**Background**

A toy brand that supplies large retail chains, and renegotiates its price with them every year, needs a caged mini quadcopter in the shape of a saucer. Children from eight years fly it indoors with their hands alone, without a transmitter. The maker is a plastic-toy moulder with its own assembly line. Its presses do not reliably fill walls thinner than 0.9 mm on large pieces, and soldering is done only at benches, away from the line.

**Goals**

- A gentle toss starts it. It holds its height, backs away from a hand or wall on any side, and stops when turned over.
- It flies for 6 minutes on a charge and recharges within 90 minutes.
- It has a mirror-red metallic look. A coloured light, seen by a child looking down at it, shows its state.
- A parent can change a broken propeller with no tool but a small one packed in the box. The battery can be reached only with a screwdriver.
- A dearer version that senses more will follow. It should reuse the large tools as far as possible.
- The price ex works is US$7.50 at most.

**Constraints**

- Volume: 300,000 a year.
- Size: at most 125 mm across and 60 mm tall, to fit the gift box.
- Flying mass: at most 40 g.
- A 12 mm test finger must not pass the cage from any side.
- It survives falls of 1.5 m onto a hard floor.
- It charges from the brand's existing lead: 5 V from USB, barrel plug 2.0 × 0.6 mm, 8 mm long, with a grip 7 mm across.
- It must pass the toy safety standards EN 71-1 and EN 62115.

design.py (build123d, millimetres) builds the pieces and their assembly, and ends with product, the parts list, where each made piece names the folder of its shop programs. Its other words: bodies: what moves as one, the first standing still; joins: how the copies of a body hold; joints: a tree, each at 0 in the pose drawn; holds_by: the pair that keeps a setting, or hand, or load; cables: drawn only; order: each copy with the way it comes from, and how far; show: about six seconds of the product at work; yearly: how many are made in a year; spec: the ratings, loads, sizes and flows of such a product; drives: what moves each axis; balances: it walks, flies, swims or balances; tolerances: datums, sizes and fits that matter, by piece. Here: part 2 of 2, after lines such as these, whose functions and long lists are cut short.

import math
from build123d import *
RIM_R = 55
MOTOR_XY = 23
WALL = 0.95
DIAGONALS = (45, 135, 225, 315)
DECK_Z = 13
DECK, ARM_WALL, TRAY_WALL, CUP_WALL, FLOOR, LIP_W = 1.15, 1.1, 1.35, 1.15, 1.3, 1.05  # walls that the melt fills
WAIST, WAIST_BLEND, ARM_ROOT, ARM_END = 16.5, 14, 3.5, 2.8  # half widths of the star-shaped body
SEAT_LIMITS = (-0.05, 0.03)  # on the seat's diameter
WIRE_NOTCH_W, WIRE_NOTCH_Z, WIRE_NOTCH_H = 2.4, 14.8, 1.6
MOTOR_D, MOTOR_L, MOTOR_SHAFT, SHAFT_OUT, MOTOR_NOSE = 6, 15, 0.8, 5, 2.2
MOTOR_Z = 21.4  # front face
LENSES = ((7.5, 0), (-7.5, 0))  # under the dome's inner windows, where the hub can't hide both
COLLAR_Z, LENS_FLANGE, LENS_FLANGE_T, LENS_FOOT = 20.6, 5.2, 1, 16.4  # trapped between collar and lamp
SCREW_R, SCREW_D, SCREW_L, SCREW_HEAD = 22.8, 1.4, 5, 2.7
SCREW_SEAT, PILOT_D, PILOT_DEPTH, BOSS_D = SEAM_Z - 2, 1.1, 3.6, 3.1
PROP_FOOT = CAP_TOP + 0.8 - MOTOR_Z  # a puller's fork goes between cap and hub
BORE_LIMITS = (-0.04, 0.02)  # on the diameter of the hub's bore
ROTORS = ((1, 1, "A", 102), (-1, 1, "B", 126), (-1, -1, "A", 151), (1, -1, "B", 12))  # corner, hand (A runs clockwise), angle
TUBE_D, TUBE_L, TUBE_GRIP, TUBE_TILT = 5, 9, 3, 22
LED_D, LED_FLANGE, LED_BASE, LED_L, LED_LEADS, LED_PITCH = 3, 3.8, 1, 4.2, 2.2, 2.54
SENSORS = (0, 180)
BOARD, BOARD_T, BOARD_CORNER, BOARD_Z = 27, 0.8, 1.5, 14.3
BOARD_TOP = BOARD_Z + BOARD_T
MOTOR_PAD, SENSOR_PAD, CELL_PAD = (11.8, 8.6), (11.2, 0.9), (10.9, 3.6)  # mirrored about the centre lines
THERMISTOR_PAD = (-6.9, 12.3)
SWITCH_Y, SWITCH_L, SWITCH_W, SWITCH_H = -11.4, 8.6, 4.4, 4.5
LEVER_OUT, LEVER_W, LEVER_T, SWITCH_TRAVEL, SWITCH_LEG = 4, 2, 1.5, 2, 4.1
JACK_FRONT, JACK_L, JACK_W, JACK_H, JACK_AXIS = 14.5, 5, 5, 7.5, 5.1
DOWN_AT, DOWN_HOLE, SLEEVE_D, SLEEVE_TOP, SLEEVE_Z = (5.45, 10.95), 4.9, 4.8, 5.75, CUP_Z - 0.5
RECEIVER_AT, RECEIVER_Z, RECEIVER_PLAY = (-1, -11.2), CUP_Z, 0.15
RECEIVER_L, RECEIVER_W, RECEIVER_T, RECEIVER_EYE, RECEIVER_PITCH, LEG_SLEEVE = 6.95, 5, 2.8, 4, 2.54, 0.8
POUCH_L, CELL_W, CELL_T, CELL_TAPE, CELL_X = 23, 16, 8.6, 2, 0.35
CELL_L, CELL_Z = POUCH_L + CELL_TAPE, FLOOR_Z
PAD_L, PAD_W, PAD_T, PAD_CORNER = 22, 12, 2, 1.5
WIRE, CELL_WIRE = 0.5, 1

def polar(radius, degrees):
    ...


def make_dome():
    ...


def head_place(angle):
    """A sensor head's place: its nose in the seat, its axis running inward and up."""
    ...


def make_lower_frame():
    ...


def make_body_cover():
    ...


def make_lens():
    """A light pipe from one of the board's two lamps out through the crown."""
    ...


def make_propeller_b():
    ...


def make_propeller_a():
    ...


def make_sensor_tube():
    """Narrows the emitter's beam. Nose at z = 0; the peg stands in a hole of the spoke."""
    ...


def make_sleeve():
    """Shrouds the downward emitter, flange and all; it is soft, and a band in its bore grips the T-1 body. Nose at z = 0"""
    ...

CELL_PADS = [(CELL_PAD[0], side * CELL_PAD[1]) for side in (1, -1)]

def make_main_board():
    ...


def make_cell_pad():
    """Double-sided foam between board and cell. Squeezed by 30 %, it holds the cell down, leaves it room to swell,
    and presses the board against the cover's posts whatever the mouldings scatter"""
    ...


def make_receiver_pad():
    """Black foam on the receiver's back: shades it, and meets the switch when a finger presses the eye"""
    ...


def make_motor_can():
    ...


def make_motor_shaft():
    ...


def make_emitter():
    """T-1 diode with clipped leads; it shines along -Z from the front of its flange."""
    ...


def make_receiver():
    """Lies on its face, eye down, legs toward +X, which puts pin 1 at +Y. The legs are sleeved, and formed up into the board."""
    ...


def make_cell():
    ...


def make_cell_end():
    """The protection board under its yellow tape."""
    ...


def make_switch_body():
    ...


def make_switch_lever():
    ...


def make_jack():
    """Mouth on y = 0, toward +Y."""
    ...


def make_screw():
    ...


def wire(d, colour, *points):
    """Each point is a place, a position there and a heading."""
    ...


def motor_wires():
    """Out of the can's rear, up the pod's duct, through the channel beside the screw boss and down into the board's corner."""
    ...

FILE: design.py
def sensor_wires():
    """From each rim emitter down into the spoke's channel, and through the notch to the board."""
    lying, (x, y) = DECK_Z + DECK + WIRE, SENSOR_PAD
    return [wire(WIRE, "black", (head_place(a), (0, side * LED_PITCH / 2, TUBE_L + LED_BASE + LED_LEADS), (0, 0, 1)), (Rot(Z=a), (36, side * 0.9, 22), (-0.6, 0, -0.8)),
                 (Rot(Z=a), (26, side * 0.35, lying), (-1, 0, 0)), (Rot(Z=a), (22, side * 0.35, lying), (-1, 0, 0)), (Rot(Z=a), (WAIST - WALL / 2, side * 0.5, WIRE_NOTCH_Z + WIRE_NOTCH_H / 2), (-1, 0, 0.4)),
                 (Rot(Z=a), (x + 1.7, side * y, BOARD_TOP + 1.7), (-1, 0, 0)), (Rot(Z=a), (x, side * y, BOARD_TOP), (0, 0, -1))) for a in SENSORS for side in (1, -1)]


def cell_wires():
    """Each lead loops out beside the cell: long enough to be soldered with the cell lying by the board, before it is folded under."""
    here, up = Location(), (0, 0, 1)
    end_x, end_y, end_z = CELL_X + (CELL_L - CELL_TAPE) / 2, CELL_W / 2 - 1, CELL_Z + CELL_T / 2 - 1
    beside, high = CELL_W / 2 + 2.6, BOARD_Z - 1.2
    wires = [wire(CELL_WIRE, colour, (here, (end_x, -side * end_y / 2, end_z + 2), up), (here, (end_x + 1.3, 0, end_z + 3.2 + side * 0.55), (0, side, 0)),
                  (here, (end_x - 0.25, side * end_y, end_z + 2.9), (-0.3, side, 0)), (here, (end_x - 2.4, side * (beside - 0.4), high - 1.4), (-0.3, 0, 1)),
                  (here, (end_x, side * end_y, high - 0.2), (0.2, -side, 0)), (here, (*pad, BOARD_Z), (-0.4, -0.3 * side, 1)))
             for colour, side, pad in zip(("red", "black"), (1, -1), CELL_PADS)]
    lying, behind = BOARD_Z - 0.7, THERMISTOR_PAD[0]
    return [*wires, wire(WIRE, "yellow", (here, (end_x - 0.5, end_y - 1.5, end_z + 2), up), (here, (end_x - 0.6, end_y - 1.3, high - 0.6), up), (here, (end_x - 2.2, end_y, lying), (-1, 0, 0)),
                         (here, (behind + 2, end_y, lying), (-1, 0, 0)), (here, (behind - 1, beside - 0.6, high - 1.3), (0, 1, -0.3)), (here, (*THERMISTOR_PAD, BOARD_Z), up))]


if __name__ == "__main__":
    can, shaft, emitter, tube, screw, lens = make_motor_can(), make_motor_shaft(), make_emitter(), make_sensor_tube(), make_screw(), make_lens()
    propeller = {"A": make_propeller_a(), "B": make_propeller_b()}
    motors = [Pos(sx * MOTOR_XY, sy * MOTOR_XY, MOTOR_Z) for sx, sy, *_ in ROTORS]
    rotors = [(place * Rot(Z=angle), hand) for place, (*_, hand, angle) in zip(motors, ROTORS)]
    under_board = Pos(Z=BOARD_Z) * Rot(Y=180)
    assembly = Compound(children=[
        Location() * make_lower_frame(),  # Lower frame-1
        Location() * make_dome(),  # Dome-1
        Location() * make_body_cover(),  # Body cover-1
        *[Pos(*at, COLLAR_Z) * lens for at in LENSES],  # Lamp lens
        *[place * can for place in motors],  # Motor can
        *[place * shaft for place, _ in rotors],  # Motor shaft
        *[place * propeller[hand] for place, hand in rotors if hand == "A"],  # Propeller A
        *[place * propeller[hand] for place, hand in rotors if hand == "B"],  # Propeller B
        *[head_place(a) * tube for a in SENSORS],  # Sensor tube
        *[head_place(a) * Pos(Z=TUBE_L) * emitter for a in SENSORS],  # Rim emitter
        Pos(*DOWN_AT, BOARD_Z - LED_BASE) * Rot(Z=90) * emitter,  # Down emitter-1
        Pos(*DOWN_AT, SLEEVE_Z) * make_sleeve(),  # Emitter sleeve-1
        Pos(*RECEIVER_AT, RECEIVER_Z) * make_receiver(),  # Infrared receiver-1
        Pos(*RECEIVER_AT, RECEIVER_Z + RECEIVER_T) * make_receiver_pad(),  # Receiver pad-1
        Pos(Z=BOARD_Z) * make_main_board(),  # Main board-1
        Pos(Y=SWITCH_Y) * under_board * make_switch_body(),  # Switch body-1
        Pos(Y=SWITCH_Y) * under_board * make_switch_lever(),  # Switch lever-1
        Pos(Y=JACK_FRONT) * under_board * make_jack(),  # Charging socket-1
        Pos(CELL_X - CELL_TAPE / 2, 0, BOARD_Z - PAD_T) * make_cell_pad(),  # Cell pad-1
        Pos(CELL_X, 0, CELL_Z) * make_cell(),  # Cell-1
        Pos(CELL_X, 0, CELL_Z) * make_cell_end(),  # Cell protection-1
        *[Pos(*polar(SCREW_R, a), SCREW_SEAT) * Rot(X=180) * screw for a in DIAGONALS],  # Screw
    ])

MIRROR_RED = "#c8202c metallic paint"  # aluminised in vacuum and lacquered clear red
MOTOR = "coreless motor 6 x 15, shaft 0.8, 3.7 V, 50000 rpm"
CELL = "lithium polymer pouch cell 861623, 3.7 V, 0.3 Ah, 20 C, 25 long with protection board and thermistor"
SWITCH = "SK12D07 slide switch, changeover, side lever 4 mm, short pins, 30 V 0.3 A"
EMITTER = {"bought": "infrared emitter diode T-1 3 mm, 940 nm, 100 mA", "material": "epoxy", "finish": "black plastic", "grams": 0.08}
PROPELLERS = ("Propeller A-1", "Propeller B-1", "Propeller A-2", "Propeller B-2")
FOUR, UP, DOWN = (1, 2, 3, 4), [0, 0, 1], [0, 0, -1]


def spin(*degrees):
    """Turns each rotor its own way."""
    return {f"rotor {n}": turn * (-1 if hand == "A" else 1) for n, turn, (_, _, hand, _) in zip(FOUR, degrees, ROTORS)}


def head_steps(n, angle):
    inward = list((head_place(angle) * Pos(Z=1)).position - head_place(angle).position)
    return [{"group": f"head {n}", "steps": [{"put": [f"Sensor tube-{n}"]}, {"put": [f"Rim emitter-{n}"], "from": inward, "travel": 6}]},
            {"put": [f"@head {n}"], "path": [[6 * v for v in inward], [0, 0, 25]]}]


product = {
    "name": "Caged hand-controlled mini UFO drone (toy quadcopter)",
    "yearly": 300000,
    "pieces": {
        "Lower frame": {"folder": "lower_frame", "material": "ABS", "finish": MIRROR_RED},
        "Dome": {"folder": "dome", "material": "ABS", "finish": MIRROR_RED},
        "Body cover": {"folder": "body_cover", "material": "ABS", "finish": MIRROR_RED},
        "Lamp lens": {"folder": "lamp_lens", "material": "PC", "finish": "clear"},
        "Propeller A": {"folder": "propeller_a", "material": "PP", "finish": "black plastic"},
        "Propeller B": {"folder": "propeller_b", "material": "PP", "finish": "black plastic"},
        "Sensor tube": {"folder": "sensor_tube", "material": "ABS", "finish": "black plastic"},
        "Emitter sleeve": {"folder": "emitter_sleeve", "material": "TPE", "finish": "black plastic"},
        "Main board": {"folder": "main_board", "material": "FR4", "finish": "green"},
        "Cell pad": {"folder": "cell_pad", "material": "foam", "finish": "white foam"},
        "Receiver pad": {"folder": "receiver_pad", "material": "foam", "finish": "black foam"},
        "Motor can": {"bought": MOTOR, "material": "steel, nickel plated", "finish": "nickel", "grams": 1.6},
        "Motor shaft": {"bought": MOTOR, "material": "stainless steel", "finish": "steel", "grams": 0.087},
        "Cell": {"bought": CELL, "material": "foil pouch, lithium polymer", "finish": "silver foil", "grams": 6.6},
        "Cell protection": {"bought": CELL, "material": "circuit board under polyimide tape", "finish": "yellow tape", "grams": 0.4},
        "Rim emitter": EMITTER,
        "Down emitter": EMITTER,
        "Infrared receiver": {"bought": "infrared receiver module 38 kHz, TSOP38238, 2.5 to 5.5 V", "material": "epoxy", "finish": "black plastic", "grams": 0.2},
        "Switch body": {"bought": SWITCH, "material": "zinc steel", "finish": "zinc steel", "grams": 0.37},
        "Switch lever": {"bought": SWITCH, "material": "pom", "finish": "black plastic", "grams": 0.04},
        "Charging socket": {"bought": "DC barrel socket 2.0 x 0.6, for boards, 5 V 1 A", "material": "pbt", "finish": "black plastic", "grams": 0.25},
        "Screw": {"bought": "TAPPING 1.4x5"},
    },
    "bodies": {"airframe": ["Lower frame-1"], **{f"rotor {n}": [f"Motor shaft-{n}", p] for n, p in zip(FOUR, PROPELLERS)}, "lever": ["Switch lever-1"]},
    "joins": [
        ["Dome-1", "Lower frame-1", "snap"],
        *[[f"Lamp lens-{n}", "Body cover-1", "glue"] for n in (1, 2)],
        *[[f"Motor can-{n}", "Lower frame-1", "press"] for n in FOUR],  # at the rear; the cover's cap steadies the front and keeps it in
        *[[p, f"Motor shaft-{n}", "press"] for n, p in zip(FOUR, PROPELLERS)],
        *[[f"Sensor tube-{n}", other, "glue"] for n in (1, 2) for other in ("Lower frame-1", f"Rim emitter-{n}")],  # pushed in with a dab of glue
        ["Emitter sleeve-1", "Down emitter-1", "press"],  # 85 Shore A, carbon black
        *[[part, "Main board-1", "solder"] for part in ("Down emitter-1", "Infrared receiver-1", "Switch body-1", "Charging socket-1")],
        ["Receiver pad-1", "Infrared receiver-1", "glue"],
        *[["Cell pad-1", other, "glue"] for other in ("Main board-1", "Cell-1")],
        ["Cell protection-1", "Cell-1", "glue"],  # comes welded to the cell's tabs and taped
    ],
    "joints": [
        *[{"name": f"rotor {n}", "type": "hinge", "on": "airframe", "moves": f"rotor {n}", "at": [sx * MOTOR_XY, sy * MOTOR_XY, MOTOR_Z], "axis": UP} for n, (sx, sy, *_) in zip(FOUR, ROTORS)],
        {"name": "power", "type": "slide", "on": "airframe", "moves": "lever", "at": [0, SWITCH_Y, BOARD_Z - SWITCH_W / 2], "axis": [1, 0, 0], "range": [0, SWITCH_TRAVEL],
         "holds_by": ["Switch lever-1", "Switch body-1"]},
    ],
    # direct drive; each hovers at 32,000 rpm on 0.6 A, and gives 13.5 g at 40,000 rpm and 0.95 A from a full cell
    "drives": [{"joint": f"rotor {n}", "by": [f"Motor can-{n}", f"Motor shaft-{n}"], "rated": 0.00045, "peak": 0.001, "speed": 240000} for n in FOUR],
    "balances": True,
    # friction alone carries each motor's torque, at the can and at the shaft: the core pins are ground to these limits
    "tolerances": {
        "Lower frame": {"features": [{"at": [sx * MOTOR_XY, sy * MOTOR_XY, DECK_Z], "size": list(SEAT_LIMITS)} for sx, sy, *_ in ROTORS]},
        **{f"Propeller {hand}": {"features": [{"at": [0, 0, (PROP_FOOT + SHAFT_OUT) / 2], "size": list(BORE_LIMITS)}]} for hand in "AB"},
    },
    # Rails and what they feed:
    #   VBAT  3.7 V, 2.1 A in hover and 3.8 A at most, from the cell by the red and black 26 AWG leads: four motors, each by its own
    #         30 AWG pair (0.95 A) and a low-side AO3400A (5.7 A) with flywheel diode and gate pull-down; the downward emitter
    #         (soldered in, own transistor). The motors return through a 10 milliohm shunt: a jammed rotor adds 2.3 A, and the
    #         controller cuts all four. No brakes or encoders.
    #   VUSB  5 V, 0.33 A, from the charging socket through resettable fuse, suppressor and series diode to the MCP73833, which charges
    #         the cell at 1 C to 4.2 V and reads its thermistor (yellow lead). The controller sees this rail and the charger's state:
    #         while the plug is in it starts no motor, and the lamps burn red, then green when the cell is full.
    #   VSW   3.7 V, 0.1 A, through the slide switch: regulator and both lamps. On, it lies on VBAT; off, on VUSB behind a diode,
    #         so that the lamps work on charge. Switched off in flight, all gates fall and the motors stop.
    #   +3V0  3 V, 50 mA, from the regulator: controller, motion sensor, receiver (soldered in), two rim emitters (a black pair each).
    "cables": [*motor_wires(), *sensor_wires(), *cell_wires()],
    # Nothing is soldered in the frame. The electrical set is finished and tried on the bench: motors and rim emitters hang on their
    # leads, and the cell is soldered last, then folded under the board. The set goes in, and lifts out, as one.
    "order": [
        {"put": ["Lower frame-1"]},
        {"group": "board", "steps": [
            {"put": ["Main board-1"]},
            {"put": ["Switch body-1", "Switch lever-1"], "from": DOWN, "travel": 5},
            {"put": ["Charging socket-1", "Down emitter-1"], "from": DOWN, "travel": 5},
            {"put": ["Emitter sleeve-1"], "from": DOWN, "travel": 8},
            {"group": "receiver", "steps": [{"put": ["Infrared receiver-1"]}, {"put": ["Receiver pad-1"], "from": UP, "travel": 8}]},
            {"put": ["@receiver"], "from": DOWN, "travel": 12},
            {"put": ["Cell pad-1"], "from": DOWN, "travel": 15},
            {"put": ["Cell-1", "Cell protection-1"], "from": DOWN, "travel": 15}]},
        {"put": ["@board"], "from": UP, "travel": 35},
        *[{"put": [f"Motor can-{n}", f"Motor shaft-{n}"], "from": UP, "travel": 30} for n in FOUR],
        *[step for n, angle in zip((1, 2), SENSORS) for step in head_steps(n, angle)],
        {"group": "cover", "steps": [{"put": ["Body cover-1"]}, {"put": ["Lamp lens-1", "Lamp lens-2"], "from": DOWN, "travel": 14}]},
        {"put": ["@cover"], "from": UP, "travel": 25},
        {"put": [f"Screw-{n}" for n in FOUR], "from": DOWN, "travel": 22},
        {"put": list(PROPELLERS), "from": UP, "travel": 15},
        {"put": ["Dome-1"], "from": UP, "travel": 15},
    ],
    "show": [
        {"move": {"power": SWITCH_TRAVEL}, "seconds": 0.5},
        {"light": True, "seconds": 0.5},
        {"move": spin(540, 540, 540, 540), "seconds": 1.2, "steady": True},
        {"move": spin(2700, 2700, 2700, 2700), "seconds": 2, "steady": True},
        {"move": spin(5400, 4680, 4680, 5400), "seconds": 1.8, "steady": True},
    ],
    "spec": {"size": [2 * RIM_R, 2 * RIM_R, None], "grams": 30.5, "volts": 3.7, "watts": 8.5, "run_hours": 0.1, "use": "toy", "drop_mm": 1500},
}
